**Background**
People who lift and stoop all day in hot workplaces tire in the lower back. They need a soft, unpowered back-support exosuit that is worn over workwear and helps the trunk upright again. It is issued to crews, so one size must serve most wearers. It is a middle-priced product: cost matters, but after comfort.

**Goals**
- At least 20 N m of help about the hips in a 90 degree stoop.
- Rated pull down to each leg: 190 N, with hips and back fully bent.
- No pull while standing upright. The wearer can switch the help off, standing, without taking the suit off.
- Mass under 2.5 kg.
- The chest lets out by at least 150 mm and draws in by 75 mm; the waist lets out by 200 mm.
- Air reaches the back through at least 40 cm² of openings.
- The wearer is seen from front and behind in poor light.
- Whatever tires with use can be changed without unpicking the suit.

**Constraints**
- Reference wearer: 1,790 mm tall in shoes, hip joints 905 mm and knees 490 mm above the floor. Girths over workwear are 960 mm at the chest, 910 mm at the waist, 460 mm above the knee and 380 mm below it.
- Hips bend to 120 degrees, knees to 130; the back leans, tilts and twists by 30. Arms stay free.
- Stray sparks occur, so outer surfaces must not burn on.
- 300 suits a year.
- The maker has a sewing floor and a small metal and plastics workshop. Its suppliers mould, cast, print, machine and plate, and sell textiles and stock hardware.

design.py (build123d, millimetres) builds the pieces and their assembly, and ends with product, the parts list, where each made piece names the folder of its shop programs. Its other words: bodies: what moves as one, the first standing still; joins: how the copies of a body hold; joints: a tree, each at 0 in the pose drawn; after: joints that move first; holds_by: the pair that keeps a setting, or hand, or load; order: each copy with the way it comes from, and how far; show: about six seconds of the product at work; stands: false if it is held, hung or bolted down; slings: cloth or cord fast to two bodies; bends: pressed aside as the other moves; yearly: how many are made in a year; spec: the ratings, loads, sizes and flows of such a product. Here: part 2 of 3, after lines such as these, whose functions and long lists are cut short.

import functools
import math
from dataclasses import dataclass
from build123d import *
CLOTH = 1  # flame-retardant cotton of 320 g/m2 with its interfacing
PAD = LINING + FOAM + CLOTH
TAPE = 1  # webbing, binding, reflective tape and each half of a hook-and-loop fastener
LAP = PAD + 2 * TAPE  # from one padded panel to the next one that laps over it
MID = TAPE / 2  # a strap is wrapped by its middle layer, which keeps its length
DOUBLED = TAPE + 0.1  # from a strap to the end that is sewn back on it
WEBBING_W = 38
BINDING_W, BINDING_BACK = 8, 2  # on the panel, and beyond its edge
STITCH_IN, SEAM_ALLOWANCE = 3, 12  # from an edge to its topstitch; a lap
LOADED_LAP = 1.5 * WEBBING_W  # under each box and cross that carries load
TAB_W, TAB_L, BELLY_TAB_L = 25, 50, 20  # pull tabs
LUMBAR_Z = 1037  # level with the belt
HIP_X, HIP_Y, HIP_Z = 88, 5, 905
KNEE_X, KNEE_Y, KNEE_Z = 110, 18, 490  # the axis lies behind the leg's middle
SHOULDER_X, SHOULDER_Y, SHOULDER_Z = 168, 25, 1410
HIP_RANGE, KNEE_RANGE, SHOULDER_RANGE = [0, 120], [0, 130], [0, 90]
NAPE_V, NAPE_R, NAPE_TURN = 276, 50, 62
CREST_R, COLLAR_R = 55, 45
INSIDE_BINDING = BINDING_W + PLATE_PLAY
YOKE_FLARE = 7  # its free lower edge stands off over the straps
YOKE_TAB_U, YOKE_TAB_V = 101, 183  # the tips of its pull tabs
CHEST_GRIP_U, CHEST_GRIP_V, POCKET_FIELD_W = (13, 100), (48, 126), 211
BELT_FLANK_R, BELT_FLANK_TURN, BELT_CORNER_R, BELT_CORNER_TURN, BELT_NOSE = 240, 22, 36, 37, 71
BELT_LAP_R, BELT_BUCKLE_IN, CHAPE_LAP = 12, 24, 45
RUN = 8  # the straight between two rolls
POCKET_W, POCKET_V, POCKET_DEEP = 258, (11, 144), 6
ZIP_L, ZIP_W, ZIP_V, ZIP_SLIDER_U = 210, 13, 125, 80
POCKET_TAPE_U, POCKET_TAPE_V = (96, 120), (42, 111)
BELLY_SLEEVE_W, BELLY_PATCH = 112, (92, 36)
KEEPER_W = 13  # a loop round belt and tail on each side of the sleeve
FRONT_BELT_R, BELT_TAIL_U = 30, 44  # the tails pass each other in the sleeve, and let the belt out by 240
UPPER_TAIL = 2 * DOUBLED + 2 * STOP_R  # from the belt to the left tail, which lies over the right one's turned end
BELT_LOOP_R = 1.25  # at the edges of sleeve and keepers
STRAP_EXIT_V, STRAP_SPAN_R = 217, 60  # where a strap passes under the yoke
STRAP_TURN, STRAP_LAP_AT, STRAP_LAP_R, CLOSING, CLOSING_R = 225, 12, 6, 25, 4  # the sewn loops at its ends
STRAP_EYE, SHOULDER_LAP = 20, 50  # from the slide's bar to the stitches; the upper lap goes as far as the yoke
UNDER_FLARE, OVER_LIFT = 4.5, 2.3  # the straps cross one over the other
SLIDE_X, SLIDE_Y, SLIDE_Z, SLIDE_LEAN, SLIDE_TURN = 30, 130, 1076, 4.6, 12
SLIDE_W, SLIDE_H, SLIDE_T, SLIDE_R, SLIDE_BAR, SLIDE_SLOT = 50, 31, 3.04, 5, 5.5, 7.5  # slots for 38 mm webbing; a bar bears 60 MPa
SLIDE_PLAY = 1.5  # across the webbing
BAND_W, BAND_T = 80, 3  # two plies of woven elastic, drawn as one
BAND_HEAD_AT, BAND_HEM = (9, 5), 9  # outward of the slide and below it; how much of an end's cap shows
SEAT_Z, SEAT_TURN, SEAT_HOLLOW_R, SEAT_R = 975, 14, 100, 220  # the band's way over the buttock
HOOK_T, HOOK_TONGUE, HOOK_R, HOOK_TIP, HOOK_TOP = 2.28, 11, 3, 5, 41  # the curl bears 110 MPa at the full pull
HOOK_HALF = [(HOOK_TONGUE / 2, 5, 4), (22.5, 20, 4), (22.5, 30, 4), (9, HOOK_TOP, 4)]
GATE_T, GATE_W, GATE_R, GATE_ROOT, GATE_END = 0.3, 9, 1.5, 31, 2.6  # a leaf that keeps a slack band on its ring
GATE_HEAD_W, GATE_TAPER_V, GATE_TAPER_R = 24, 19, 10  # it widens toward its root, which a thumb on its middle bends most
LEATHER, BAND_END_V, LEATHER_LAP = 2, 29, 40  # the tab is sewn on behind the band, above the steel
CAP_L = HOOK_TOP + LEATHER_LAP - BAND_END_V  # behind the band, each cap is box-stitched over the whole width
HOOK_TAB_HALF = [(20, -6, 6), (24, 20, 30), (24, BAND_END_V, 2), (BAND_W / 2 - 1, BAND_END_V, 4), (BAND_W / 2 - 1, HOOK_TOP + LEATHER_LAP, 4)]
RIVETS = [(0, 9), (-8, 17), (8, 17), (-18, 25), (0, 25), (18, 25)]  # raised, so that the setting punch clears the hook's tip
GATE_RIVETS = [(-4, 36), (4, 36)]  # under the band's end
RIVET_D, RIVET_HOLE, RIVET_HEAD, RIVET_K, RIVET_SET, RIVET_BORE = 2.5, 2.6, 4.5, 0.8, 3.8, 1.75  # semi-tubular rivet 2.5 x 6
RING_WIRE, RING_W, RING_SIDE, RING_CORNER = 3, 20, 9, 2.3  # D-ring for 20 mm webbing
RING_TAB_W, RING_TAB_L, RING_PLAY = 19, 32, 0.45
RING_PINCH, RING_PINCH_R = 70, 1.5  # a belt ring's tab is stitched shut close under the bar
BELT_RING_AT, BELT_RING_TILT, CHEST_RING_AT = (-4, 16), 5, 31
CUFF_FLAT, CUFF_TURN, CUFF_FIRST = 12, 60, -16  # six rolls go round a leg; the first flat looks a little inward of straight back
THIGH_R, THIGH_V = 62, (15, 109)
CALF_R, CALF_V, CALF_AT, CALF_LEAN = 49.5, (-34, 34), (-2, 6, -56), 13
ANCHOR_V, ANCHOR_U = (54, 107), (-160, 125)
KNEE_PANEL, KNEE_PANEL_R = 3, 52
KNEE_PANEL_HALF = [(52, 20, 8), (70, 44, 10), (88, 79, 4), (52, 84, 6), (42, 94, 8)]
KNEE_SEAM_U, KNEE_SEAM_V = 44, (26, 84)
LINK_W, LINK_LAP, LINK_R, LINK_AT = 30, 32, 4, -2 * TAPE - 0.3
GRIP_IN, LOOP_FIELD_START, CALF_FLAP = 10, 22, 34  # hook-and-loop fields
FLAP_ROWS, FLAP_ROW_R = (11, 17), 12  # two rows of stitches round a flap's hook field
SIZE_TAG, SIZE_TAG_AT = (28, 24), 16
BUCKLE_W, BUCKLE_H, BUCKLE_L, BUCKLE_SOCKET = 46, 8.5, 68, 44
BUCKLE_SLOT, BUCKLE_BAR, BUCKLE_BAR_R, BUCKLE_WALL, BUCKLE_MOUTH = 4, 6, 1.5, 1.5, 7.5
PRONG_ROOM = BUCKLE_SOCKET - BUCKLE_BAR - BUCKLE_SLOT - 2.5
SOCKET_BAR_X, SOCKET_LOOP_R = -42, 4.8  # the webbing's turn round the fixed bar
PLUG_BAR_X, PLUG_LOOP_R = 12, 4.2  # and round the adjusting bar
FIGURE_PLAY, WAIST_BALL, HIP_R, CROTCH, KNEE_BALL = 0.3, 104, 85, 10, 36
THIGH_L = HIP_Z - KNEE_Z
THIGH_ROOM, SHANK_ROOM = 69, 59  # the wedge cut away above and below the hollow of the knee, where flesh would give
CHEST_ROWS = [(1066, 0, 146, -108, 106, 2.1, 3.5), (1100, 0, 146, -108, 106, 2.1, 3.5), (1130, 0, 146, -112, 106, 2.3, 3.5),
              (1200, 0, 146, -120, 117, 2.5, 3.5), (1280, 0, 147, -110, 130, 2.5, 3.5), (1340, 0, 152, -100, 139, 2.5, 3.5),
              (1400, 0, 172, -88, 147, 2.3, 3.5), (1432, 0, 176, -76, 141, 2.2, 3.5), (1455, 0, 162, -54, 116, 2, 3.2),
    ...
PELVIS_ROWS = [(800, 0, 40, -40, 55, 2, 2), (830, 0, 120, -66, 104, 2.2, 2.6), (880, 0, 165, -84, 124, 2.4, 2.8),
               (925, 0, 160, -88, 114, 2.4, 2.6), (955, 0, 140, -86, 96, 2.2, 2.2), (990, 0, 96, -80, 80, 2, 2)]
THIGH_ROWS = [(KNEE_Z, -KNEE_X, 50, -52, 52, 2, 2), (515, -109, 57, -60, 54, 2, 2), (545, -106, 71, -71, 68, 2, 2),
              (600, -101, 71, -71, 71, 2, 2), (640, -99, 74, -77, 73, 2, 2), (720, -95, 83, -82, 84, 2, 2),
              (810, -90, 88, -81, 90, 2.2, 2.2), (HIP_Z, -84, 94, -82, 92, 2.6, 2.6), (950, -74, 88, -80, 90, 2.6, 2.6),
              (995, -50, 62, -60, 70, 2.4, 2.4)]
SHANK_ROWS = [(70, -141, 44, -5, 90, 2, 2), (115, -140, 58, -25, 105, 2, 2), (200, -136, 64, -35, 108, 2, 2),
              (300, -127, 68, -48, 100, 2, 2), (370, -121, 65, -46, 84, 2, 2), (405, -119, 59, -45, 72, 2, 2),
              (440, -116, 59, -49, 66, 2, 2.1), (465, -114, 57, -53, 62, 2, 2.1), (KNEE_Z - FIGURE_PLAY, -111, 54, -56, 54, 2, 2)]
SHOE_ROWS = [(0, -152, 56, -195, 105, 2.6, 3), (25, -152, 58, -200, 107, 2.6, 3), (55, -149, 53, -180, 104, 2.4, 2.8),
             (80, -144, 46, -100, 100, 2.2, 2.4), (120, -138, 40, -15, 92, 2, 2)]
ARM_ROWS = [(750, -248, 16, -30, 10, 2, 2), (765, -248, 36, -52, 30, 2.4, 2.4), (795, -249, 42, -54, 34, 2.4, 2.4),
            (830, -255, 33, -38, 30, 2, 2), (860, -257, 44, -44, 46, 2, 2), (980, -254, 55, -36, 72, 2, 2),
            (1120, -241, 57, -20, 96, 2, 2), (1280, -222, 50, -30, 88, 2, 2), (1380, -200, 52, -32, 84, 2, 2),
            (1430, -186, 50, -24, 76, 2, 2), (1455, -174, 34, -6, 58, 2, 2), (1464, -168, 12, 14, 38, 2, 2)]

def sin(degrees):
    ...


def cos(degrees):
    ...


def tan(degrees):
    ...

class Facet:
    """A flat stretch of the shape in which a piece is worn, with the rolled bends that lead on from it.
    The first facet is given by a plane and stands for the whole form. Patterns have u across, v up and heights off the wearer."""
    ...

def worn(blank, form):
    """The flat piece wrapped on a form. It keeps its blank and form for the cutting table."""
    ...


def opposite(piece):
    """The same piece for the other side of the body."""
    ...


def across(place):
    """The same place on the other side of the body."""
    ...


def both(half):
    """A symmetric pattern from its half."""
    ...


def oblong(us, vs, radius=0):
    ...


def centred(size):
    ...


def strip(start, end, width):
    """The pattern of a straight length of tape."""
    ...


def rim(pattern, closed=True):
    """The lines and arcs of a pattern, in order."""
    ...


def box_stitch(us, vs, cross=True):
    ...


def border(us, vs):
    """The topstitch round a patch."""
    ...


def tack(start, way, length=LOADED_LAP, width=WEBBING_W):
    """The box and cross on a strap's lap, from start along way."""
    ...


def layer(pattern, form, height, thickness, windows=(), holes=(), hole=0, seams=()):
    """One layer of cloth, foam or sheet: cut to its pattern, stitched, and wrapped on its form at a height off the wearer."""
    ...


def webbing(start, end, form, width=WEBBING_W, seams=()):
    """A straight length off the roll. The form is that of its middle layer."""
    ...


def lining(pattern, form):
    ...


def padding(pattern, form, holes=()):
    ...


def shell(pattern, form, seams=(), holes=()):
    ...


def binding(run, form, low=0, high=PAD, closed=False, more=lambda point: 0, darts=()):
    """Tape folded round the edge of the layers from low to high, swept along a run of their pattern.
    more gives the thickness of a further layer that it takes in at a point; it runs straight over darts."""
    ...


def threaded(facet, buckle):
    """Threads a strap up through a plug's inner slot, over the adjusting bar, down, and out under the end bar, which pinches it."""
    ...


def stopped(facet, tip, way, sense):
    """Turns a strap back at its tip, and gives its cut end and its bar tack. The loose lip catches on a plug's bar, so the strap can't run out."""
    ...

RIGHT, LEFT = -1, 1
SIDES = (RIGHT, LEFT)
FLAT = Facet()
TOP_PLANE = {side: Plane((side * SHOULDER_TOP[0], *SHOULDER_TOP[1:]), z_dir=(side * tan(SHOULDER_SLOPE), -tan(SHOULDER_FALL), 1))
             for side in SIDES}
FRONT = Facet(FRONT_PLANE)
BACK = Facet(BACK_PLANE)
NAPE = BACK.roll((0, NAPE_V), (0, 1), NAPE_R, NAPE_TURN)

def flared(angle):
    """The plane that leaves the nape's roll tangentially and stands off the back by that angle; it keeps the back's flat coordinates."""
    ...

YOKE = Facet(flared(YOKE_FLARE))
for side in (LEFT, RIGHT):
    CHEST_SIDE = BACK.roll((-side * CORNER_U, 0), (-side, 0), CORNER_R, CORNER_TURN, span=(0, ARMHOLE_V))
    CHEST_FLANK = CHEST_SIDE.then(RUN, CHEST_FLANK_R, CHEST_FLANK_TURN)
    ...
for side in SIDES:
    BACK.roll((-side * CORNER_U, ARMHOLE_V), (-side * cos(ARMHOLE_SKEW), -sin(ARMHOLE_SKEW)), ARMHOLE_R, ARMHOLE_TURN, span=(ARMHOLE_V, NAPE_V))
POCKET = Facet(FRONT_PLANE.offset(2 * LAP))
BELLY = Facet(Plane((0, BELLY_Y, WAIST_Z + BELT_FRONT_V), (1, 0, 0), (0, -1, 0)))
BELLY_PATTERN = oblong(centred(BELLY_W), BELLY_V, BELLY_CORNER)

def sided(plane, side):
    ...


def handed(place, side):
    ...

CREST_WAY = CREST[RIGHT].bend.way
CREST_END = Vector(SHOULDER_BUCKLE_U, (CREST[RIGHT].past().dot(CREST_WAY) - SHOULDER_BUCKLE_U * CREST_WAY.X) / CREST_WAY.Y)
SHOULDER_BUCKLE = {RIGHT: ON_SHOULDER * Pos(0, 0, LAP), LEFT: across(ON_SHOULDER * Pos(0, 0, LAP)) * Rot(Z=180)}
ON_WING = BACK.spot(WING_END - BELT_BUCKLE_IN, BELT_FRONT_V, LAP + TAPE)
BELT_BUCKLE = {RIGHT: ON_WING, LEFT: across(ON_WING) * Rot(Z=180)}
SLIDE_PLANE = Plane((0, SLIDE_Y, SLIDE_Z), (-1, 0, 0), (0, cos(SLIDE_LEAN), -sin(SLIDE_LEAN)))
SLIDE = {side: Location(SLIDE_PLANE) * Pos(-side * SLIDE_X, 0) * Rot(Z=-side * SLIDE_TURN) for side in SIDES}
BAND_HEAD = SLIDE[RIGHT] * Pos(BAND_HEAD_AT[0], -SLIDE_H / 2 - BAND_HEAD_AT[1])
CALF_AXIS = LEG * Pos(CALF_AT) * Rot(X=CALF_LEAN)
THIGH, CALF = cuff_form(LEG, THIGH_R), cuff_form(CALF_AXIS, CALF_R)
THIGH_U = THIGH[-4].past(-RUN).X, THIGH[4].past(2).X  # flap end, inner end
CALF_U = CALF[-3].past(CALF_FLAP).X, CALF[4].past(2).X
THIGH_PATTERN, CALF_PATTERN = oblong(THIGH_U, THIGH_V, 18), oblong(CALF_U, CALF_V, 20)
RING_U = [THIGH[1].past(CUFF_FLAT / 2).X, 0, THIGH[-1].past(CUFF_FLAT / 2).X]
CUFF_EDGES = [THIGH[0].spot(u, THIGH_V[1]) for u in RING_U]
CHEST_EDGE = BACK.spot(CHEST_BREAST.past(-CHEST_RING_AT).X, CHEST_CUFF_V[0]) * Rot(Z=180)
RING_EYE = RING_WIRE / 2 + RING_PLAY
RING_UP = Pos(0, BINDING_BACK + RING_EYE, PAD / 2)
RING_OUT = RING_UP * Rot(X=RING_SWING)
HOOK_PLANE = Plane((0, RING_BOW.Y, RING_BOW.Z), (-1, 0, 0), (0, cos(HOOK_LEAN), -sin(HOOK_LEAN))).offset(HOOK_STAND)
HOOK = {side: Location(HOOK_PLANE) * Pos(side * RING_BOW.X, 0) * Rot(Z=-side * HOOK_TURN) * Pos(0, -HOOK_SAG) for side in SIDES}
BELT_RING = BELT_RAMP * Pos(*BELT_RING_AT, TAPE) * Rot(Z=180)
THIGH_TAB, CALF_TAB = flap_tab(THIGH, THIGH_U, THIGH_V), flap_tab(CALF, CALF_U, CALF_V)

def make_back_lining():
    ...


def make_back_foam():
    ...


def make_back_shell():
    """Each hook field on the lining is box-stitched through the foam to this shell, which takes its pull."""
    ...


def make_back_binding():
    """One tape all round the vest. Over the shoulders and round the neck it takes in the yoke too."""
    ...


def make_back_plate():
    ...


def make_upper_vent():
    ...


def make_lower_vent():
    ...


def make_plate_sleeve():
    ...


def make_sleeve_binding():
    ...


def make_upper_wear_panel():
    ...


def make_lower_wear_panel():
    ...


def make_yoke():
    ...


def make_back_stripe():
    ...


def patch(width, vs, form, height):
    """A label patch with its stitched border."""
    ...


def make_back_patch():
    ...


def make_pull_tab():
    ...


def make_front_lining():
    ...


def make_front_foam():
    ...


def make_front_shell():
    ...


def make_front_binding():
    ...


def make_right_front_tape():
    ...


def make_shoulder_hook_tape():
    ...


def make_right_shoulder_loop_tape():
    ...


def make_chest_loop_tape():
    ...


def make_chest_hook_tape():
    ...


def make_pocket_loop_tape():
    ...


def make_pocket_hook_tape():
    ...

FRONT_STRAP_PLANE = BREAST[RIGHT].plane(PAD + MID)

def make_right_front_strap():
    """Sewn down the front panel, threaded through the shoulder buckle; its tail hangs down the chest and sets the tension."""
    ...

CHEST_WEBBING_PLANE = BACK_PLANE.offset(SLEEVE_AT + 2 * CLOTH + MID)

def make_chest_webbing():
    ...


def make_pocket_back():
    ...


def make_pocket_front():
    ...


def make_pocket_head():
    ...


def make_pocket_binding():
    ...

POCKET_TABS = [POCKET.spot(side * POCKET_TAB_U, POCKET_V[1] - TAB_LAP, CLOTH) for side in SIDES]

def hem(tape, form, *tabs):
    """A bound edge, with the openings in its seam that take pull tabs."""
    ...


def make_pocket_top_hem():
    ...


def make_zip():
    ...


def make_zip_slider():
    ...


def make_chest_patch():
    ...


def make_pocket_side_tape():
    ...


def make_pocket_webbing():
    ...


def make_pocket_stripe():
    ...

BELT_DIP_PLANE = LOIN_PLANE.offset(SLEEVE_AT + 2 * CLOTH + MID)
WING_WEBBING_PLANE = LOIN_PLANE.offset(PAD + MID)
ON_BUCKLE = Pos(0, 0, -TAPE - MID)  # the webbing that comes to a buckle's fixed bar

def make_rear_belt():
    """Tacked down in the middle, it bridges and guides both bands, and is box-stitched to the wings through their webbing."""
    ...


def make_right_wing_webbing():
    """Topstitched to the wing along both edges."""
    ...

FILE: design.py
def make_buckle_chape():
    """A loop round a belt buckle's fixed bar; both its legs are box-stitched to the wing through its webbing."""
    form, under, over = Facet(Plane(ON_WING * ON_BUCKLE)), PAD + TAPE + MID, PAD + TAPE + MID + DOUBLED
    leg = form.onto(WING_FLANK.plane(under), BELT_CORNER_R + under)
    leg.onto(WING_SIDE.plane(under), BELT_FLANK_R + under)
    lap = form.round_bar(ON_WING, SOCKET_BAR_X, 1, -SOCKET_LOOP_R - MID, 180).onto(WING_FLANK.plane(over).reverse(), -BELT_LAP_R)
    lap.onto(WING_SIDE.plane(over).reverse(), -BELT_FLANK_R - over)
    start, end = leg.past(CHAPE_LAP).X, lap.flat(leg.spot(leg.past().X, 0).position).X + CHAPE_LAP
    return webbing((start, 0), (end, 0), form, seams=tack((start, 0), (1, 0), CHAPE_LAP))


FRONT_BELT_PLANE = BELLY.plane(PAD + TAPE + MID)


def make_front_belt():
    """Passes through the belly pad's sleeve and is threaded through both plugs; its tails lie back along it."""
    form, stops = Facet(FRONT_BELT_PLANE), []
    for side, height in ((RIGHT, DOUBLED), (LEFT, UPPER_TAIL)):
        nose = form.onto(sided(WING_NOSE.plane(LAP + MID), side), FRONT_BELT_R)
        tail = threaded(nose, BELT_BUCKLE[side]).onto(FRONT_BELT_PLANE.offset(height).reverse(), -FRONT_BELT_R - DOUBLED)
        stops.append(stopped(tail, Vector(tail.flat(BELLY.spot(-side * BELT_TAIL_U, 0).position).X, 0), Vector(side, 0), -side))
    ends, bar_tacks = zip(*stops)
    return webbing(*ends, form, seams=bar_tacks)


def make_belly_lining():
    return lining(BELLY_PATTERN, BELLY)


def make_belly_foam():
    return padding(BELLY_PATTERN, BELLY)


def make_belly_shell():
    return shell(BELLY_PATTERN, BELLY)


def make_belly_hem():
    return binding(BELLY_PATTERN, BELLY, closed=True)


BELLY_SLEEVE_AT = PAD + 2 * TAPE + UPPER_TAIL + 0.4


def belt_loop(width, under):
    """Cloth round the front belt and its tail, with so much turned under at each edge."""
    form = Facet()
    for side in SIDES:
        edge = form.roll((0, side * (WEBBING_W + 1) / 2), (0, side), BELT_LOOP_R, 90)
        back = edge.then(BELLY_SLEEVE_AT - PAD - CLOTH - 2 * BELT_LOOP_R, BELT_LOOP_R, 90)
    return layer(oblong(centred(width), centred(2 * back.past(under).Y)), form, 0, CLOTH)


def make_belly_sleeve():
    return belt_loop(BELLY_SLEEVE_W, SEAM_ALLOWANCE)


def make_belt_keeper():
    return belt_loop(KEEPER_W, WEBBING_W / 2)


def make_belly_patch():
    return patch(BELLY_PATCH[0], centred(BELLY_PATCH[1]), FLAT, 0)


def make_belly_tab():
    return layer(oblong(centred(TAB_W), centred(BELLY_TAB_L)), FLAT, 0, TAPE, seams=border(centred(TAB_W), centred(BELLY_TAB_L)))


def make_belt_ring_tab():
    """A closed loop round the ring's bar: both legs lie across the belt, under one box stitch."""
    form, radius = Facet(), RING_EYE + MID
    fall = (radius * (1 + cos(RING_PINCH)) - DOUBLED - RING_PINCH_R * (1 - cos(RING_PINCH))) / sin(RING_PINCH)
    down = form.roll((0, 0), (0, -1), -radius, 180 + RING_PINCH).then(fall, RING_PINCH_R, RING_PINCH)
    lap = RING_TAB_L - (radius + RING_PINCH_R) * sin(RING_PINCH) - fall * cos(RING_PINCH)
    return webbing(down.past(lap), (0, RING_TAB_L), form, RING_TAB_W, tack((0, RING_TAB_L), (0, -1), lap, RING_TAB_W))


def make_ring_tab():
    """A saddle over a panel's bound edge, with the ring's bar in its bight."""
    form, slope = Facet(), 45
    fall = (PAD / 2 + TAPE - RING_EYE * cos(slope) - TAPE * (1 - cos(slope))) / sin(slope)
    start = BINDING_BACK + RING_EYE + (RING_EYE - TAPE) * sin(slope) - fall * cos(slope)
    inside = form.roll((0, start), (0, 1), TAPE, slope).then(fall, RING_EYE, 180 - 2 * slope).then(fall, TAPE, slope)
    seams = tack((0, start - STITCH_IN), (0, -1), RING_TAB_L - STITCH_IN, RING_TAB_W)
    return layer(oblong(centred(RING_TAB_W), (start - RING_TAB_L, inside.past(RING_TAB_L).Y)), form, 0, TAPE, seams=seams)


def make_d_ring():
    half = (RING_W + RING_WIRE) / 2
    with BuildPart() as ring:
        with BuildLine() as wire:
            FilletPolyline((0, 0), (half, 0), (half, RING_SIDE), radius=RING_CORNER)
            JernArc((half, RING_SIDE), (0, 1), half, 90)
        with BuildSketch(Plane.YZ):
            Circle(RING_WIRE / 2)
        sweep(path=wire.line)
        mirror(about=Plane.YZ)
    return ring.part


def bar_edges(part, *xs):
    """The long edges of a buckle's bars at those places."""
    return [edge for edge in part.edges().filter_by(Axis.Y) if any(abs(edge.center().X - x) < 0.01 for x in xs)]


def make_buckle_socket():
    deep = PRONG_ROOM
    with BuildPart() as socket:
        with BuildSketch():
            with Locations((-BUCKLE_SOCKET / 2, 0)):
                RectangleRounded(BUCKLE_SOCKET, BUCKLE_W, 0.1 * BUCKLE_W)
            for side in SIDES:  # bays where fingers reach the prongs
                with Locations((-BUCKLE_MOUTH - 0.45 * (deep - BUCKLE_MOUTH), side * BUCKLE_W * 0.62)):
                    Ellipse(0.42 * (deep - BUCKLE_MOUTH), 0.27 * BUCKLE_W, mode=Mode.SUBTRACT)
        extrude(amount=BUCKLE_H)
        with BuildSketch(Plane.XZ):  # thinner toward the strap
            Polygon((0, 0), (0, BUCKLE_H), (-deep * 0.7, BUCKLE_H), (-BUCKLE_SOCKET, 0.82 * BUCKLE_H), (-BUCKLE_SOCKET, 0.18 * BUCKLE_H),
                    (-deep * 0.7, 0), align=None)
        extrude(amount=BUCKLE_W, both=True, mode=Mode.INTERSECT)
        fillet(socket.faces().sort_by(Axis.Z)[-1].edges() + socket.faces().sort_by(Axis.Z)[0].edges(), 0.06 * BUCKLE_H)
        with BuildSketch(Plane.XY.offset(BUCKLE_H)):  # the raised shield
            with Locations((-1, 0)):
                Ellipse(0.62 * deep, 0.23 * BUCKLE_W)
            split(bisect_by=Plane.YZ.offset(-1), keep=Keep.BOTTOM)
        extrude(amount=1)
        with Locations((-deep / 2, 0, BUCKLE_H / 2)):
            Box(deep, 0.84 * BUCKLE_W, BUCKLE_H - 2 * BUCKLE_WALL, mode=Mode.SUBTRACT)
        with Locations((-BUCKLE_MOUTH - 0.43 * (deep - BUCKLE_MOUTH), 0, BUCKLE_H / 2)):  # the windows at the sides
            Box(0.86 * (deep - BUCKLE_MOUTH), BUCKLE_W + 1, BUCKLE_H - 2 * BUCKLE_WALL, mode=Mode.SUBTRACT)
        with Locations((-BUCKLE_SOCKET + BUCKLE_BAR + BUCKLE_SLOT / 2, 0)):
            Box(BUCKLE_SLOT, WEBBING_W + 1, 3 * BUCKLE_H, mode=Mode.SUBTRACT)
        fillet(bar_edges(socket, BUCKLE_BAR - BUCKLE_SOCKET), BUCKLE_BAR_R)
    return socket.part


def make_buckle_plug():
    tip, base = PRONG_ROOM - 1, BUCKLE_L - BUCKLE_SOCKET
    arm, thick, catch = 0.42 * BUCKLE_W - 0.2, 0.09 * BUCKLE_W, -BUCKLE_MOUTH - 0.2
    with BuildPart() as plug:
        with BuildSketch(Plane.XY.offset(BUCKLE_WALL + 0.2)):
            for side in SIDES:  # prongs, each with a shoulder behind the socket's mouth
                with BuildLine():
                    Polyline((1, side * (arm - thick)), (1, side * arm), (catch, side * arm), (catch, side * BUCKLE_W / 2))
                    Spline((catch, side * BUCKLE_W / 2), (-0.5 * (BUCKLE_MOUTH + tip), side * 0.47 * BUCKLE_W), (-tip, side * 0.24 * BUCKLE_W))
                    Polyline((-tip, side * 0.24 * BUCKLE_W), (-tip, side * 0.17 * BUCKLE_W),
                             (-0.5 * (BUCKLE_MOUTH + tip), side * (arm - thick)), (1, side * (arm - thick)))
                make_face()
            with Locations((1 - tip * 0.42, 0)):  # the guide between them
                Rectangle(tip * 0.84, 0.12 * BUCKLE_W)
        extrude(amount=BUCKLE_H - 2 * BUCKLE_WALL - 0.4)
        with BuildSketch(Plane.XZ):  # the half that stays outside
            Polygon((0.1, 0), (0.1, BUCKLE_H), (0.2 * base, BUCKLE_H), (base, 0.8 * BUCKLE_H), (base, 0.2 * BUCKLE_H), (0.2 * base, 0), align=None)
        extrude(amount=BUCKLE_W / 2, both=True)
        fillet(plug.edges().group_by(Axis.X)[-1].filter_by(Axis.Z), 0.1 * BUCKLE_W)
        with Locations(*[(PLUG_BAR_X + x, 0) for x in centred(BUCKLE_BAR + BUCKLE_SLOT)]):
            Box(BUCKLE_SLOT, WEBBING_W + 1, 3 * BUCKLE_H, mode=Mode.SUBTRACT)
        fillet(bar_edges(plug, *(PLUG_BAR_X + x for x in centred(BUCKLE_BAR))), BUCKLE_BAR_R)
    return plug.part


# ---------------------------------------------------------------- tension straps, bands and hooks

SLIDE_BAR_V = SLIDE_H / 2 - SLIDE_BAR  # the inner edge of an outer bar
STRAP_PLANE = {side: flared(flare).offset(PAD + MID) for side, flare in ((RIGHT, YOKE_FLARE), (LEFT, UNDER_FLARE))}


def tension_strap(side, lift):
    """One straight length: from a loop in one shoulder's buckle, under the yoke and across the back to a loop in the other side's slide."""
    form, under, over = Facet(STRAP_PLANE[side]), PAD + MID, PAD + MID + DOUBLED
    # Up over the shoulder, round the buckle's fixed bar, and back onto itself
    top = form.onto(NAPE.plane(under), NAPE_R + under).onto(TOP_PLANE[side].offset(under), CREST_R + under)
    back = top.round_bar(SHOULDER_BUCKLE[side], SOCKET_BAR_X, 1, -SOCKET_LOOP_R - MID, STRAP_TURN)
    crest = CREST_END - CREST_WAY * CREST_R * math.radians(STRAP_LAP_AT)
    lap = back.onto(Plane(BACK.spot(-side * crest.X, crest.Y, over)).reverse(), STRAP_LAP_R)
    tail = lap.onto(NAPE.plane(over).reverse(), -CREST_R - over)
    # Down the back, round the slide's upper bar, and back onto itself
    bar, slide = back.bend, (SLIDE[-side] * Pos(0, SLIDE_BAR_V, SLIDE_T + lift + MID)).position
    rise = form.spot(0, STRAP_EXIT_V).position - slide
    span = form.onto(Plane(slide, z_dir=(0, rise.Z, -rise.Y)), STRAP_SPAN_R)
    skew, radius = bar.way.get_angle(Vector(0, 1)) - SLIDE_TURN, (SLIDE_T + lift + TAPE) / 2 + 0.15
    fold = bar.at_height(span.flat(slide).Y) - bar.way * (WEBBING_W / 2 * tan(skew) - lift / 2)
    eye = span.roll(fold, -bar.way, radius, 180).then(SLIDE_BAR + RUN / 2 - lift / 2, CLOSING_R, CLOSING)
    eye.then((2 * radius - DOUBLED - 2 * CLOSING_R * (1 - cos(CLOSING))) / sin(CLOSING), -CLOSING_R, CLOSING)
    seams = tack(fold + bar.way * STRAP_EYE, bar.way) + tack(bar.start - bar.way * SEAM_ALLOWANCE, -bar.way, SHOULDER_LAP)
    start = fold - bar.way * (math.pi * radius + STRAP_EYE + LOADED_LAP)
    return webbing(start, tail.in_line(bar, lap.past(SHOULDER_LAP)), form, seams=seams)


def make_over_strap():
    return tension_strap(RIGHT, OVER_LIFT)


def make_under_strap():
    return tension_strap(LEFT, 0)


def make_slide():
    with BuildPart() as slide:
        with BuildSketch():
            RectangleRounded(SLIDE_W, SLIDE_H, SLIDE_R)
            with GridLocations(0, 2 * SLIDE_BAR_V - SLIDE_SLOT, 1, 2):
                RectangleRounded(WEBBING_W + SLIDE_PLAY, SLIDE_SLOT, 1, mode=Mode.SUBTRACT)
        extrude(amount=SLIDE_T)
    return worn(slide.part, FLAT)


def make_band_loop():
    """Round the slide's lower bar; both its legs are sewn on behind the cap at the band's head."""
    form = Facet()
    outer = form.roll((0, -SLIDE_H / 2), (0, -1), TAPE, 90).then(SLIDE_T - 2 * TAPE, -2 * TAPE, 90)
    inner = form.roll((0, -SLIDE_BAR_V), (0, 1), SLIDE_T / 2, 180).then(TAPE, -CLOSING_R, CLOSING)
    inner = inner.then((DOUBLED - 2 * CLOSING_R * (1 - cos(CLOSING))) / sin(CLOSING), CLOSING_R, CLOSING)
    return layer(oblong(centred(WEBBING_W), (outer.past(LOADED_LAP).Y, inner.past(LOADED_LAP + STITCH_IN).Y)), form, 0, TAPE)


BAND_PLANE = SLIDE_PLANE.offset(TAPE)
BAND = Facet(BAND_PLANE)
BAND_FOOT = BAND.roll((0, SEAT_Z - SLIDE_Z), (0, -1), -SEAT_HOLLOW_R, SEAT_TURN).onto(HOOK_PLANE.offset(HOOK_T + LEATHER + TAPE), SEAT_R)
BAND_ENDS = BAND.flat(BAND_HEAD.position), BAND_FOOT.flat((HOOK[RIGHT] * Pos(0, BAND_END_V)).position)
BAND_SLANT = SLIDE_TURN - (BAND_ENDS[0] - BAND_ENDS[1]).get_angle(Vector(0, 1))  # its head is cut level with the slide


@functools.cache
def make_right_band():
    """A straight length off the roll. Both ends are box-stitched to their caps from edge to edge, so that every rubber thread is anchored."""
    head, foot = BAND_ENDS
    down, slant = (foot - head).normalized(), BAND_W / 2 * tan(BAND_SLANT)
    a, b, c, d = (Vector(u, v) for u, v, _ in strip(head, foot, BAND_W))
    corners = (a + down * slant, b, c, d - down * slant)
    steel = HOOK_TOP - BAND_END_V
    seams = tack(head + down * (BAND_HEM + slant), down, CAP_L - BAND_HEM - 2 * slant, BAND_W) + tack(foot - down * steel, -down, LEATHER_LAP, BAND_W)
    return layer([(corner.X, corner.Y, 0) for corner in corners], BAND, 0, BAND_T, seams=seams)


def band_cap(slant, holes=()):
    """Stiff belting, folded over a band's end: a hem outside, and a leg behind that spreads the pull over the band's width."""
    form, half = Facet(), BAND_W / 2 / cos(slant)
    hem = form.roll((0, 0), (0, 1), -BAND_T / 2 - TAPE, 180)
    edge = [(-CAP_L * tan(slant), -CAP_L), (0, hem.bend.length / 2), (-BAND_HEM * tan(slant), hem.past(BAND_HEM).Y)][::1 if slant else 2]
    pattern = [*((u + half, v, 0) for u, v in edge), *((u - half, v, 0) for u, v in reversed(edge))]
    return layer(pattern, form, 0, TAPE, holes=holes, hole=RIVET_HEAD + 0.5)


@functools.cache
def make_right_head_cap():
    return band_cap(BAND_SLANT)


def make_foot_cap():
    return band_cap(0, [(u, BAND_END_V - v) for u, v in GATE_RIVETS])


def make_hook_tab():
    return layer(both(HOOK_TAB_HALF), FLAT, HOOK_T, LEATHER, holes=RIVETS + GATE_RIVETS, hole=RIVET_HOLE)


def make_hook():
    form = Facet()
    tip = form.roll((0, 0), (0, -1), HOOK_R, 180).past(HOOK_TIP).Y
    return layer(both([(HOOK_TONGUE / 2, tip, 2), *HOOK_HALF]), form, 0, HOOK_T, holes=RIVETS + GATE_RIVETS, hole=RIVET_HOLE)


def make_gate():
    """A leaf that bears inside the hook's tip: the ring pushes it aside going on, and only shuts it tighter from within."""
    form, drop, reach = Facet(), 2 * HOOK_R - GATE_T, GATE_ROOT - GATE_END
    angle = math.degrees(math.atan2(drop, reach))
    leaf = form.roll((0, GATE_ROOT), (0, -1), GATE_R + GATE_T, angle)
    end = leaf.past((drop - GATE_R * (1 - cos(angle))) / sin(angle)).Y
    half = [(GATE_W / 2, end, 2), (GATE_W / 2, GATE_TAPER_V, GATE_TAPER_R), (GATE_HEAD_W / 2, GATE_ROOT - 1, 2), (GATE_HEAD_W / 2, HOOK_TOP - 1, 4)]
    return layer(both(half), form, -GATE_T, GATE_T, holes=GATE_RIVETS, hole=RIVET_HOLE)


def set_rivet(grip):
    """As set, with its tip rolled over on the steel."""
    with BuildPart() as rivet:
        with BuildSketch(Plane.XZ):
            with BuildLine():
                Polyline((RIVET_HEAD / 2, 0.25 * RIVET_K), (RIVET_HEAD / 2, 0), (RIVET_D / 2, 0), (RIVET_D / 2, -grip), (RIVET_SET / 2, -grip))
                SagittaArc((RIVET_SET / 2, -grip), (RIVET_BORE / 2, -grip), 0.5)
                Polyline((RIVET_BORE / 2, -grip), (0, 0.5 - grip), (0, RIVET_K))
                TangentArc((0, RIVET_K), (RIVET_HEAD / 2, 0.25 * RIVET_K), tangent=(1, 0))
            make_face()
        revolve(axis=Axis.Z)
    return rivet.part


def make_rivet():
    return set_rivet(LEATHER + HOOK_T)


def make_gate_rivet():
    return set_rivet(LEATHER + HOOK_T + GATE_T)


# ---------------------------------------------------------------- knee units

def flap_grip(us, vs, facets):
    """The hook field on a flap, which is stitched through to the shell."""
    return (us[0] + GRIP_IN, facets[-2].past(2).X), (vs[0] + GRIP_IN, vs[1] - GRIP_IN)


THIGH_GRIP, CALF_GRIP = flap_grip(THIGH_U, THIGH_V, THIGH), flap_grip(CALF_U, CALF_V, CALF)


def loop_field(us, vs, facets):
    """The loop field on a cuff's inner end, long enough for a range of legs."""
    pattern = oblong((facets[2].past(-LOOP_FIELD_START).X, us[1] - GRIP_IN), (vs[0] + INSIDE_BINDING, vs[1] - INSIDE_BINDING), 4)
    return layer(pattern, facets[0], PAD, TAPE)


def flap_stitches(us, vs):
    """A row round the hook field, which follows the flap's corners, and a box and cross inside it."""
    (outer_u, outer_v), inner = (((us[0] + row - GRIP_IN, us[1] - row + GRIP_IN), (vs[0] + row - GRIP_IN, vs[1] - row + GRIP_IN)) for row in FLAP_ROWS)
    row = [(u, v, FLAP_ROW_R * (u == outer_u[0])) for u, v, _ in oblong(outer_u, outer_v)]
    spots = [tuple(edge @ t)[:2] for edge in rim(row) for t in ((0,) if edge.geom_type == GeomType.LINE else (0, 0.5))]
    return [spots + spots[:1], *box_stitch(*inner)]


def cuff_hem(pattern, form, tab):
    return hem(binding(pattern, form, closed=True), form, tab)


@functools.cache
def make_right_thigh_lining():
    return lining(THIGH_PATTERN, THIGH[0])


@functools.cache
def make_right_thigh_foam():
    return padding(THIGH_PATTERN, THIGH[0])


@functools.cache
def make_right_thigh_shell():
    return shell(THIGH_PATTERN, THIGH[0], flap_stitches(*THIGH_GRIP))


@functools.cache
def make_right_thigh_hem():
    return cuff_hem(THIGH_PATTERN, THIGH[0], THIGH_TAB)


@functools.cache
def make_right_thigh_loop_tape():
    return loop_field(THIGH_U, THIGH_V, THIGH)


@functools.cache
def make_right_thigh_hook_tape():
    return layer(oblong(*THIGH_GRIP, FLAP_ROW_R), THIGH[0], -TAPE, TAPE)


@functools.cache
def make_right_anchor_webbing():
    """The ring tabs are sewn through it, and it spreads their pull round the cuff."""
    top = THIGH_V[1] - INSIDE_BINDING
    return layer(oblong((ANCHOR_U[0] + 1, ANCHOR_U[1] - 1), (top - WEBBING_W, top)), THIGH[0], PAD, TAPE)


@functools.cache
def make_right_anchor_band():
    seams = [[(u, ANCHOR_V[0] + 2), (u, ANCHOR_V[1] - 2)] for u in (ANCHOR_U[0] + STITCH_IN, RING_U[2] / 2, RING_U[0] / 2, ANCHOR_U[1] - STITCH_IN)]
    return layer(oblong(ANCHOR_U, ANCHOR_V), THIGH[0], LAP - TAPE / 2, CLOTH, seams=seams)


def make_size_tag():
    middle, top = THIGH[-3].past(-SIZE_TAG_AT).X, THIGH_V[1] - FLAP_ROWS[1] + 1
    us, vs = (middle - SIZE_TAG[0] / 2, middle + SIZE_TAG[0] / 2), (top - SIZE_TAG[1], top)
    return layer(oblong(us, vs), THIGH[0], PAD, TAPE, seams=border(us, vs))


@functools.cache
def make_right_calf_lining():
    return lining(CALF_PATTERN, CALF[0])


@functools.cache
def make_right_calf_foam():
    return padding(CALF_PATTERN, CALF[0])


@functools.cache
def make_right_calf_shell():
    return shell(CALF_PATTERN, CALF[0], flap_stitches(*CALF_GRIP))


@functools.cache
def make_right_calf_hem():
    return cuff_hem(CALF_PATTERN, CALF[0], CALF_TAB)


@functools.cache
def make_right_calf_loop_tape():
    return loop_field(CALF_U, CALF_V, CALF)


@functools.cache
def make_right_calf_hook_tape():
    return layer(oblong(*CALF_GRIP, FLAP_ROW_R), CALF[0], -TAPE, TAPE)


KNEE_PLANE = Plane(CALF_AXIS * Location(Plane.XZ)).offset(KNEE_PANEL_R + KNEE_PANEL)


def make_knee_panel():
    """A guard that is sewn into the lower cuff only. Its tongue lies loose under the upper cuff, and draws out as the knee bends."""
    form = Facet(KNEE_PLANE)
    for side in SIDES:
        form.roll((side * RUN / 2, 0), (side, 0), KNEE_PANEL_R, 100)
    return layer(both(KNEE_PANEL_HALF), form, 0, KNEE_PANEL, seams=[[(side * KNEE_SEAM_U, v) for v in KNEE_SEAM_V] for side in SIDES])


def link_plane(k):
    return THIGH[k].plane(LINK_AT)

def link(k):
    """Webbing behind the knee, from inside the upper cuff to inside the lower one. It folds as the knee bends, and does not stretch."""
    edges = (THIGH, THIGH_V[0] - LINK_R), (CALF, CALF_V[1] + LINK_R)
    upper, lower = (facets[0].spot(facets[1].past(CUFF_FLAT / 2).X * k, v, LINK_AT) for facets, v in edges)
    fall, level = lower.position - upper.position, Plane(upper).x_dir + Plane(lower).x_dir
    form = Facet(link_plane(k))
    foot = form.onto(Plane(upper.position, z_dir=fall.cross(level)), LINK_R - TAPE).onto(Plane(lower), -LINK_R)
    line = [form.flat((upper * Pos(0, LINK_LAP)).position), foot.flat((lower * Pos(0, -LINK_LAP)).position)]
    seams = [seam for end, other in (line, line[::-1]) for seam in tack(end, other - end, LINK_LAP - LINK_R, LINK_W)]
    return layer(strip(*line, LINK_W), form, 0, TAPE, seams=seams)


@functools.cache
def make_right_inner_link():
    return link(0)


@functools.cache
def make_right_outer_link():
    return link(1)


# ---------------------------------------------------------------- the left side

def make_left_front_tape():
    return opposite(make_right_front_tape())


def make_left_front_strap():
    return opposite(make_right_front_strap())


def make_left_shoulder_loop_tape():
    return opposite(make_right_shoulder_loop_tape())


def make_left_wing_webbing():
    return opposite(make_right_wing_webbing())


def make_left_head_cap():
    return opposite(make_right_head_cap())


def make_left_band():
    return opposite(make_right_band())


def make_left_thigh_lining():
    return opposite(make_right_thigh_lining())


def make_left_thigh_foam():
    return opposite(make_right_thigh_foam())


def make_left_thigh_shell():
    return opposite(make_right_thigh_shell())


def make_left_thigh_hem():
    return opposite(make_right_thigh_hem())


def make_left_thigh_loop_tape():
    return opposite(make_right_thigh_loop_tape())


def make_left_thigh_hook_tape():
    return opposite(make_right_thigh_hook_tape())


def make_left_anchor_webbing():
    return opposite(make_right_anchor_webbing())


def make_left_anchor_band():
    return opposite(make_right_anchor_band())


def make_left_calf_lining():
    return opposite(make_right_calf_lining())


def make_left_calf_foam():
    return opposite(make_right_calf_foam())


def make_left_calf_shell():
    return opposite(make_right_calf_shell())


def make_left_calf_hem():
    return opposite(make_right_calf_hem())


def make_left_calf_loop_tape():
    return opposite(make_right_calf_loop_tape())


def make_left_calf_hook_tape():
    return opposite(make_right_calf_hook_tape())


def make_left_inner_link():
    return opposite(make_right_inner_link())


def make_left_outer_link():
    return opposite(make_right_outer_link())


# ---------------------------------------------------------------- the wearer: a jointed figure, no part of the suit

def evenly(rows, count=36):
    """Rows at even steps, on curves through the given ones that never overshoot them."""
    steps = [math.hypot(b[0] - a[0], max(abs(q - p) for p, q in zip(a[1:5], b[1:5]))) for a, b in zip(rows, rows[1:])]
    rates = [[(q - p) / step for p, q in zip(a, b)] for a, b, step in zip(rows, rows[1:], steps)]
    slopes = [rates[0], *([2 * p * q / (p + q) if p * q > 0 else 0 for p, q in zip(a, b)] for a, b in zip(rates, rates[1:])), rates[-1]]
    for i in range(count):
        run, k = i * sum(steps) / (count - 1), 0
        while k < len(steps) - 1 and run > steps[k]:
            run, k = run - steps[k], k + 1
        t, step = run / steps[k], steps[k]
        yield [(1 - t) ** 2 * ((1 + 2 * t) * a + t * step * p) + t * t * ((3 - 2 * t) * b + (t - 1) * step * q)
               for a, b, p, q in zip(rows[k], rows[k + 1], slopes[k], slopes[k + 1])]


def flesh(rows, count=24):
    sections = []
    for z, x, half, front, back, front_full, back_full in evenly(rows, count):
        points = []
        for angle in range(90, 450, 15):
            full = back_full if sin(angle) > 0 else front_full
            reach = (abs(cos(angle)) ** full + abs(sin(angle)) ** full) ** (-1 / full)
            points.append((x + half * reach * cos(angle), (front + back) / 2 + (back - front) / 2 * reach * sin(angle), z))
        sections.append(Wire([Edge.make_spline(points, periodic=True, parameters=list(range(len(points) + 1)))]))
    return Solid.make_loft(sections)


def handed_rows(rows, side):
    return [(z, -side * x, *rest) for z, x, *rest in rows]


def make_figure_chest():
    with BuildPart() as chest:
        add(flesh(CHEST_ROWS, 52))
        for side in SIDES:  # the faces that the arms turn on
            split(bisect_by=Plane((side * SHOULDER_X, 0, 0), z_dir=(-side, 0, 0)))
        with Locations((0, 0, LUMBAR_Z)):
            Sphere(WAIST_BALL + FIGURE_PLAY, mode=Mode.SUBTRACT)
    return chest.part


def make_figure_pelvis():
    with BuildPart() as pelvis:
        add(flesh(PELVIS_ROWS))
        with Locations((0, 0, LUMBAR_Z)):
            Sphere(WAIST_BALL)
        for side in SIDES:  # room for the thighs to swing in
            with BuildSketch(Plane.YZ.offset(side * CROTCH)), Locations((HIP_Y, HIP_Z)):
                for angle in range(0, HIP_RANGE[1] + 1, HIP_RANGE[1] // 3):
                    with Locations(Rot(Z=-90 - angle) * Pos(THIGH_L / 2, 0)):
                        SlotCenterToCenter(THIGH_L, 2 * (HIP_R + FIGURE_PLAY))
            extrude(amount=side * 3 * HIP_R, mode=Mode.SUBTRACT)
    return pelvis.part


def figure_thigh(side):
    with BuildPart() as thigh:
        add(flesh(handed_rows(THIGH_ROWS, side), 30))
        with BuildSketch(Plane.YZ.offset(side * (CROTCH + FIGURE_PLAY))), Locations((HIP_Y, HIP_Z - THIGH_L / 2)):  # rounded about the hip
            SlotCenterToCenter(THIGH_L, 2 * HIP_R, rotation=90)
        extrude(amount=side * 3 * HIP_R, mode=Mode.INTERSECT)
        split(bisect_by=Plane((0, KNEE_Y, KNEE_Z + FIGURE_PLAY), z_dir=(0, -sin(THIGH_ROOM), cos(THIGH_ROOM))))
        with Locations((side * KNEE_X, KNEE_Y, KNEE_Z)):
            Sphere(KNEE_BALL)
    return thigh.part


def figure_shank(side):
    with BuildPart() as shank:
        for rows in (SHANK_ROWS, SHOE_ROWS):
            add(flesh(handed_rows(rows, side)))
        split(bisect_by=Plane((0, KNEE_Y, KNEE_Z - FIGURE_PLAY), z_dir=(0, -sin(SHANK_ROOM), -cos(SHANK_ROOM))))
        with Locations((side * KNEE_X, KNEE_Y, KNEE_Z)):
            Sphere(KNEE_BALL + FIGURE_PLAY, mode=Mode.SUBTRACT)
    return shank.part


def figure_arm(side):
    with BuildPart() as arm:
        add(flesh(handed_rows(ARM_ROWS, side), 44))
        split(bisect_by=Plane((side * (SHOULDER_X + FIGURE_PLAY), 0, 0), z_dir=(side, 0, 0)))
    return arm.part


def make_figure_right_thigh():
    return figure_thigh(RIGHT)


def make_figure_left_thigh():
    return figure_thigh(LEFT)


def make_figure_right_shank():
    return figure_shank(RIGHT)


def make_figure_left_shank():
    return figure_shank(LEFT)


def make_figure_right_arm():
    return figure_arm(RIGHT)


def make_figure_left_arm():
    return figure_arm(LEFT)


# ---------------------------------------------------------------- places

def turned(place, vs):
    """A field and its twin on the other half of the chest."""
    return [place, place * Pos(0, sum(vs)) * Rot(Z=180)]


CUFF_TABS = [handed(edge, side) for side in SIDES for edge in CUFF_EDGES]
CUFF_RINGS = [tab * (RING_OUT if k % 3 == 1 else RING_UP) for k, tab in enumerate(CUFF_TABS)]
CHEST_RINGS = [handed(CHEST_EDGE, side) * RING_UP for side in SIDES]
BELT_RINGS = [handed(BELT_RING, side) * Pos(0, 0, RING_EYE + TAPE) * Rot(X=BELT_RING_TILT) for side in SIDES]
RINGS = CUFF_RINGS + CHEST_RINGS + BELT_RINGS
PULL_TABS = [*(YOKE.spot(side * YOKE_TAB_U, YOKE_TAB_V + TAB_L, PAD) * Rot(Z=180) for side in SIDES), *POCKET_TABS,
             *(handed(tab, side) for tab in (THIGH_TAB, CALF_TAB) for side in SIDES)]

if __name__ == "__main__":
    buckles = [*SHOULDER_BUCKLE.values(), *BELT_BUCKLE.values()]
    socket, plug, slide, band_loop = make_buckle_socket(), make_buckle_plug(), make_slide(), make_band_loop()
    hook_tab, hook, gate, rivet, gate_rivet = make_hook_tab(), make_hook(), make_gate(), make_rivet(), make_gate_rivet()
    ring, ring_tab, belt_ring_tab = make_d_ring(), make_ring_tab(), make_belt_ring_tab()
    pull_tab, knee_panel, side_tape = make_pull_tab(), make_knee_panel(), make_pocket_side_tape()
    chape, keeper, foot_cap = make_buckle_chape(), make_belt_keeper(), make_foot_cap()
    shoulder_hook, chest_hook, pocket_loop = make_shoulder_hook_tape(), make_chest_hook_tape(), make_pocket_loop_tape()
    assembly = Compound(children=[
        Location() * make_figure_chest(),  # Figure chest-1
        Location() * make_figure_pelvis(),  # Figure pelvis-1
        Location() * make_figure_right_thigh(),  # Figure right thigh-1
        Location() * make_figure_left_thigh(),  # Figure left thigh-1
        Location() * make_figure_right_shank(),  # Figure right shank-1
        Location() * make_figure_left_shank(),  # Figure left shank-1
        Location() * make_figure_right_arm(),  # Figure right arm-1
        Location() * make_figure_left_arm(),  # Figure left arm-1
        BACK.place * make_back_lining(),  # Back lining-1
        BACK.place * make_back_foam(),  # Back foam-1
        BACK.place * make_back_shell(),  # Back shell-1
        BACK.place * make_back_binding(),  # Back binding-1
        BACK.place * make_back_plate(),  # Back plate-1
        BACK.place * make_upper_vent(),  # Upper vent-1
        BACK.place * make_lower_vent(),  # Lower vent-1
        BACK.place * make_plate_sleeve(),  # Plate sleeve-1
        BACK.place * make_sleeve_binding(),  # Sleeve binding-1
        BACK.place * make_upper_wear_panel(),  # Upper wear panel-1
        BACK.place * make_lower_wear_panel(),  # Lower wear panel-1
        YOKE.place * make_yoke(),  # Yoke-1
        YOKE.place * make_back_stripe(),  # Back stripe-1
        YOKE.place * make_back_patch(),  # Back patch-1
        FRONT.place * make_front_lining(),  # Front lining-1
        FRONT.place * make_front_foam(),  # Front foam-1
        FRONT.place * make_front_shell(),  # Front shell-1
        FRONT.place * make_front_binding(),  # Front binding-1
        FRONT.place * make_right_front_tape(),  # Right front tape-1
        across(FRONT.place) * make_left_front_tape(),  # Left front tape-1
        Location(FRONT_STRAP_PLANE) * make_right_front_strap(),  # Right front strap-1
        across(Location(FRONT_STRAP_PLANE)) * make_left_front_strap(),  # Left front strap-1
        Location(CHEST_WEBBING_PLANE) * make_chest_webbing(),  # Chest webbing-1
        POCKET.place * make_pocket_back(),  # Pocket back-1
        POCKET.place * make_pocket_front(),  # Pocket front-1
        POCKET.place * make_pocket_head(),  # Pocket head-1
        POCKET.place * make_pocket_binding(),  # Pocket binding-1
        POCKET.place * make_pocket_top_hem(),  # Pocket top hem-1
        POCKET.place * make_zip(),  # Zip-1
        POCKET.place * make_chest_patch(),  # Chest patch-1
        POCKET.place * make_pocket_webbing(),  # Pocket webbing-1
        POCKET.place * make_pocket_stripe(),  # Pocket stripe-1
        Location(BELT_DIP_PLANE) * make_rear_belt(),  # Rear belt-1
        Location(WING_WEBBING_PLANE) * make_right_wing_webbing(),  # Right wing webbing-1
        across(Location(WING_WEBBING_PLANE)) * make_left_wing_webbing(),  # Left wing webbing-1
        Location(FRONT_BELT_PLANE) * make_front_belt(),  # Front belt-1
        BELLY.place * make_belly_lining(),  # Belly lining-1
        BELLY.place * make_belly_foam(),  # Belly foam-1
        BELLY.place * make_belly_shell(),  # Belly shell-1
        BELLY.place * make_belly_hem(),  # Belly hem-1
        BELLY.spot(0, 0, BELLY_SLEEVE_AT) * make_belly_sleeve(),  # Belly sleeve-1
        Location(STRAP_PLANE[RIGHT]) * make_over_strap(),  # Over strap-1
        Location(STRAP_PLANE[LEFT]) * make_under_strap(),  # Under strap-1
        BAND.place * make_right_band(),  # Right band-1
        across(BAND.place) * make_left_band(),  # Left band-1
        BAND_HEAD * make_right_head_cap(),  # Right head cap-1
        across(BAND_HEAD) * make_left_head_cap(),  # Left head cap-1
        THIGH[0].place * make_right_thigh_lining(),  # Right thigh lining-1
        across(THIGH[0].place) * make_left_thigh_lining(),  # Left thigh lining-1
        THIGH[0].place * make_right_thigh_foam(),  # Right thigh foam-1
        across(THIGH[0].place) * make_left_thigh_foam(),  # Left thigh foam-1
        THIGH[0].place * make_right_thigh_shell(),  # Right thigh shell-1
        across(THIGH[0].place) * make_left_thigh_shell(),  # Left thigh shell-1
        THIGH[0].place * make_right_thigh_hem(),  # Right thigh hem-1
        across(THIGH[0].place) * make_left_thigh_hem(),  # Left thigh hem-1
        THIGH[0].place * make_right_thigh_loop_tape(),  # Right thigh loop tape-1
        across(THIGH[0].place) * make_left_thigh_loop_tape(),  # Left thigh loop tape-1
        THIGH[0].place * make_right_thigh_hook_tape(),  # Right thigh hook tape-1
        across(THIGH[0].place) * make_left_thigh_hook_tape(),  # Left thigh hook tape-1
        THIGH[0].place * make_right_anchor_webbing(),  # Right anchor webbing-1
        across(THIGH[0].place) * make_left_anchor_webbing(),  # Left anchor webbing-1
        THIGH[0].place * make_right_anchor_band(),  # Right anchor band-1
        across(THIGH[0].place) * make_left_anchor_band(),  # Left anchor band-1
        THIGH[0].place * make_size_tag(),  # Size tag-1
        CALF[0].place * make_right_calf_lining(),  # Right calf lining-1
        across(CALF[0].place) * make_left_calf_lining(),  # Left calf lining-1
        CALF[0].place * make_right_calf_foam(),  # Right calf foam-1
        across(CALF[0].place) * make_left_calf_foam(),  # Left calf foam-1
        CALF[0].place * make_right_calf_shell(),  # Right calf shell-1
        across(CALF[0].place) * make_left_calf_shell(),  # Left calf shell-1
        CALF[0].place * make_right_calf_hem(),  # Right calf hem-1
        across(CALF[0].place) * make_left_calf_hem(),  # Left calf hem-1
        CALF[0].place * make_right_calf_loop_tape(),  # Right calf loop tape-1
        across(CALF[0].place) * make_left_calf_loop_tape(),  # Left calf loop tape-1
        CALF[0].place * make_right_calf_hook_tape(),  # Right calf hook tape-1
        across(CALF[0].place) * make_left_calf_hook_tape(),  # Left calf hook tape-1
        Location(link_plane(0)) * make_right_inner_link(),  # Right inner link-1
        across(Location(link_plane(0))) * make_left_inner_link(),  # Left inner link-1
        Location(link_plane(1)) * make_right_outer_link(),  # Right outer link-1
        across(Location(link_plane(1))) * make_left_outer_link(),  # Left outer link-1
        *[place * pull_tab for place in PULL_TABS],  # Pull tab
        *[place * Pos(0, 0, -LAP) * shoulder_hook for place in SHOULDER_BUCKLE.values()],  # Shoulder hook tape
        FRONT.place * make_right_shoulder_loop_tape(),  # Right shoulder loop tape-1
        across(FRONT.place) * make_left_shoulder_loop_tape(),  # Left shoulder loop tape-1
        FRONT.place * make_chest_loop_tape(),  # Chest loop tape-1
        *[place * chest_hook for place in turned(FRONT.place, CHEST_GRIP_V)],  # Chest hook tape
        *[place * pocket_loop for place in turned(FRONT.place, CHEST_GRIP_V)],  # Pocket loop tape
        FRONT.place * make_pocket_hook_tape(),  # Pocket hook tape-1
        *[place * side_tape for place in turned(POCKET.place, POCKET_TAPE_V)],  # Pocket side tape
        POCKET.spot(ZIP_SLIDER_U, ZIP_V, POCKET_DEEP + 0.5) * make_zip_slider(),  # Zip slider-1
        BELLY.spot(0, 0, BELLY_SLEEVE_AT + CLOTH) * make_belly_patch(),  # Belly patch-1
        BELLY.spot(0, -WEBBING_W / 2 - BELLY_TAB_L / 2 - 2.5, PAD) * make_belly_tab(),  # Belly tab-1
        *[BELLY.spot(0, 0, BELLY_SLEEVE_AT) * Pos(side * (BELLY_SLEEVE_W + KEEPER_W) / 2, 0) * keeper for side in SIDES],  # Belt keeper
        *[place * ON_BUCKLE * chape for place in BELT_BUCKLE.values()],  # Buckle chape
        *[place * socket for place in buckles],  # Buckle socket
        *[place * plug for place in buckles],  # Buckle plug
        *[place * slide for place in SLIDE.values()],  # Slide
        *[place * Pos(0, 0, SLIDE_T) * band_loop for place in SLIDE.values()],  # Band loop
        *[place * Pos(0, BAND_END_V, HOOK_T + LEATHER) * Rot(Z=180) * foot_cap for place in HOOK.values()],  # Foot cap
        *[place * hook_tab for place in HOOK.values()],  # Hook tab
        *[place * hook for place in HOOK.values()],  # Hook
        *[place * Pos(u, v, HOOK_T + LEATHER) * rivet for place in HOOK.values() for u, v in RIVETS],  # Rivet
        *[place * gate for place in HOOK.values()],  # Gate
        *[place * Pos(u, v, HOOK_T + LEATHER) * gate_rivet for place in HOOK.values() for u, v in GATE_RIVETS],  # Gate rivet
        *[place * Pos(0, 0, PAD + TAPE) * ring_tab for place in CUFF_TABS],  # Cuff ring tab
        *[handed(CHEST_EDGE, side) * Pos(0, 0, PAD + TAPE) * ring_tab for side in SIDES],  # Chest ring tab
        *[handed(BELT_RING, side) * Pos(0, 0, MID) * belt_ring_tab for side in SIDES],  # Belt ring tab
        *[place * ring for place in RINGS],  # D-ring
        *[handed(Location(KNEE_PLANE), side) * knee_panel for side in SIDES],  # Knee panel
    ])


# ---------------------------------------------------------------- pieces

GREY, BLACK, SOOT, BAND_BLACK, SILVER = (f"{colour} fabric" for colour in ("#585663", "#1a1a1b", "#2a2a2d", "#14171d", "#c6c4c6"))
PAIR = ("Right", "Left")
HALVES = list(zip((1, 2), PAIR, SIDES))  # copies are numbered from the right side


def cut(finish, *names, material="fabric"):
    return {name: {"folder": name.lower().replace(" ", "_"), "material": material, "finish": finish} for name in names}


def tape(kind, finish, *names):
    return {name: {"bought": f"{kind}, length for the {name.lower()}", "material": "fabric", "finish": finish} for name in names}


def pair(*names):
    return [f"{side} {name}" for name in names for side in PAIR]


def one(*names):
    return [name if name[-1].isdigit() else f"{name}-1" for name in names]


PANELS = ["Back", "Front", "Belly", *pair("thigh", "calf")]
LIMBS = {"thigh": 350, "shank": 350, "arm": 200}
FIGURE = {"Figure chest": 1200, "Figure pelvis": 500, **{f"Figure {side.lower()} {limb}": grams for side in PAIR for limb, grams in LIMBS.items()}}
BUCKLE = {"bought": "heavy-duty quick-release buckle with a raised shield, for 38 mm webbing, black acetal, holds 900 N", "material": "pom", "finish": "black plastic"}
ZIP = "flame-retardant coil zip no. 5, closed end, 210 mm"

pieces = {
    **cut(GREY, *(f"{name} shell" for name in PANELS), "Plate sleeve", "Yoke", "Pocket back", "Pocket front", "Pocket head", "Belly sleeve",
          *pair("anchor band"), "Cuff ring tab"),
    **cut(SOOT, *(f"{name} lining" for name in PANELS), "Upper wear panel", "Lower wear panel",
          "Back patch", "Chest patch", "Belly patch", "Foot cap", *pair("head cap")),
    **cut("#38383a foam", *(f"{name} foam" for name in PANELS), material="foam"),
    **cut(BLACK, "Over strap", "Under strap", "Chest webbing", "Pocket webbing", "Rear belt", "Front belt", "Band loop", "Belt ring tab",
          "Pull tab", "Belly tab", "Buckle chape", "Belt keeper", *pair("front strap", "wing webbing", "anchor webbing")),
    **cut(BAND_BLACK, "Knee panel", *pair("band", "inner link", "outer link")),
    **cut(SILVER, "Back stripe", "Pocket stripe", "Pocket side tape", "Size tag", *pair("front tape")),
    **cut("black plastic", "Back plate", material="PP"),
    **cut("#151516 leather", "Hook tab", material="leather"),
    **cut("stainless steel", "Hook", material="stainless steel 304"),
    "Gate": {"folder": "gate", "material": "stainless spring steel 301", "finish": "stainless steel", "flexible": True},
    **cut("#3c3c3f paint", "Slide", material="aluminium 5052-H32"),
    "Chest ring tab": {"folder": "cuff_ring_tab", "material": "fabric", "finish": BLACK},
    **tape("flame-retardant cotton binding tape 30 mm, black", BLACK, "Back binding", "Front binding"),
    **tape("flame-retardant cotton binding tape 25 mm, black", BLACK, "Sleeve binding", "Pocket binding"),
    **tape("flame-retardant cotton binding tape 30 mm, grey", GREY, "Belly hem", *pair("thigh hem", "calf hem")),
    **tape("flame-retardant cotton binding tape 25 mm, grey", GREY, "Pocket top hem"),
    **tape("flame-retardant knitted air mesh by the metre, black", SOOT, "Upper vent", "Lower vent"),
    **{name: {"bought": f"flame-retardant sew-on hook-and-loop fastener, pair for the {field.lower()}", "material": "fabric", "finish": BLACK}
       for field in ("Chest", "Pocket", *pair("thigh", "calf")) for name in (f"{field} hook tape", f"{field} loop tape")},
    **{name: {"bought": "flame-retardant sew-on hook-and-loop fastener, pair for the shoulder", "material": "fabric", "finish": BLACK}
       for name in ("Shoulder hook tape", *pair("shoulder loop tape"))},
    "Zip": {"bought": ZIP, "material": "fabric", "finish": BLACK},
    "Zip slider": {"bought": ZIP, "material": "zinc", "finish": "black paint", "grams": 3},
    "Buckle socket": {**BUCKLE, "grams": 8},
    "Buckle plug": {**BUCKLE, "grams": 7},
    "D-ring": {"bought": "welded D-ring 20 x 3, nickel-plated steel", "material": "steel", "finish": "chrome", "grams": 4.2},
    **{name: {"bought": "semi-tubular rivet 2.5 x 6, oval head, nickel-plated steel", "set": True, "material": "steel", "finish": "chrome", "grams": 0.25}
       for name in ("Rivet", "Gate rivet")},
    **{name: {"bought": "poseable foam display figure with friction joints, 1,790 mm", "prop": True, "material": "foam",
              "finish": "#d8d5dc foam", "grams": grams} for name, grams in FIGURE.items()},
}


# ---------------------------------------------------------------- order

# A curved panel is laid up over a former: its layers are cut longer from lining to shell, so that their edges meet when it is curved.
# They are tacked there with spray glue and bound on a cylinder-arm machine, and the panel keeps its curve.

def put(way, travel, *names):
    """Steps that lay pieces on one after another, from the same side."""
    return [{"put": [name] if name[0] == "@" else one(name), "from": list(way), "travel": travel} for name in names]


def unit(way, *names):
    """The halves of a buckle or zip go on together."""
    return {"put": one(*names), "from": list(way), "travel": 30}


def formed(how, *names):
    return [{"put": [name] if name[0] == "@" else one(name), "in_place": how} for name in names]


def group(name, first, *steps):
    return {"group": name, "steps": [{"put": one(first)}, *steps]}
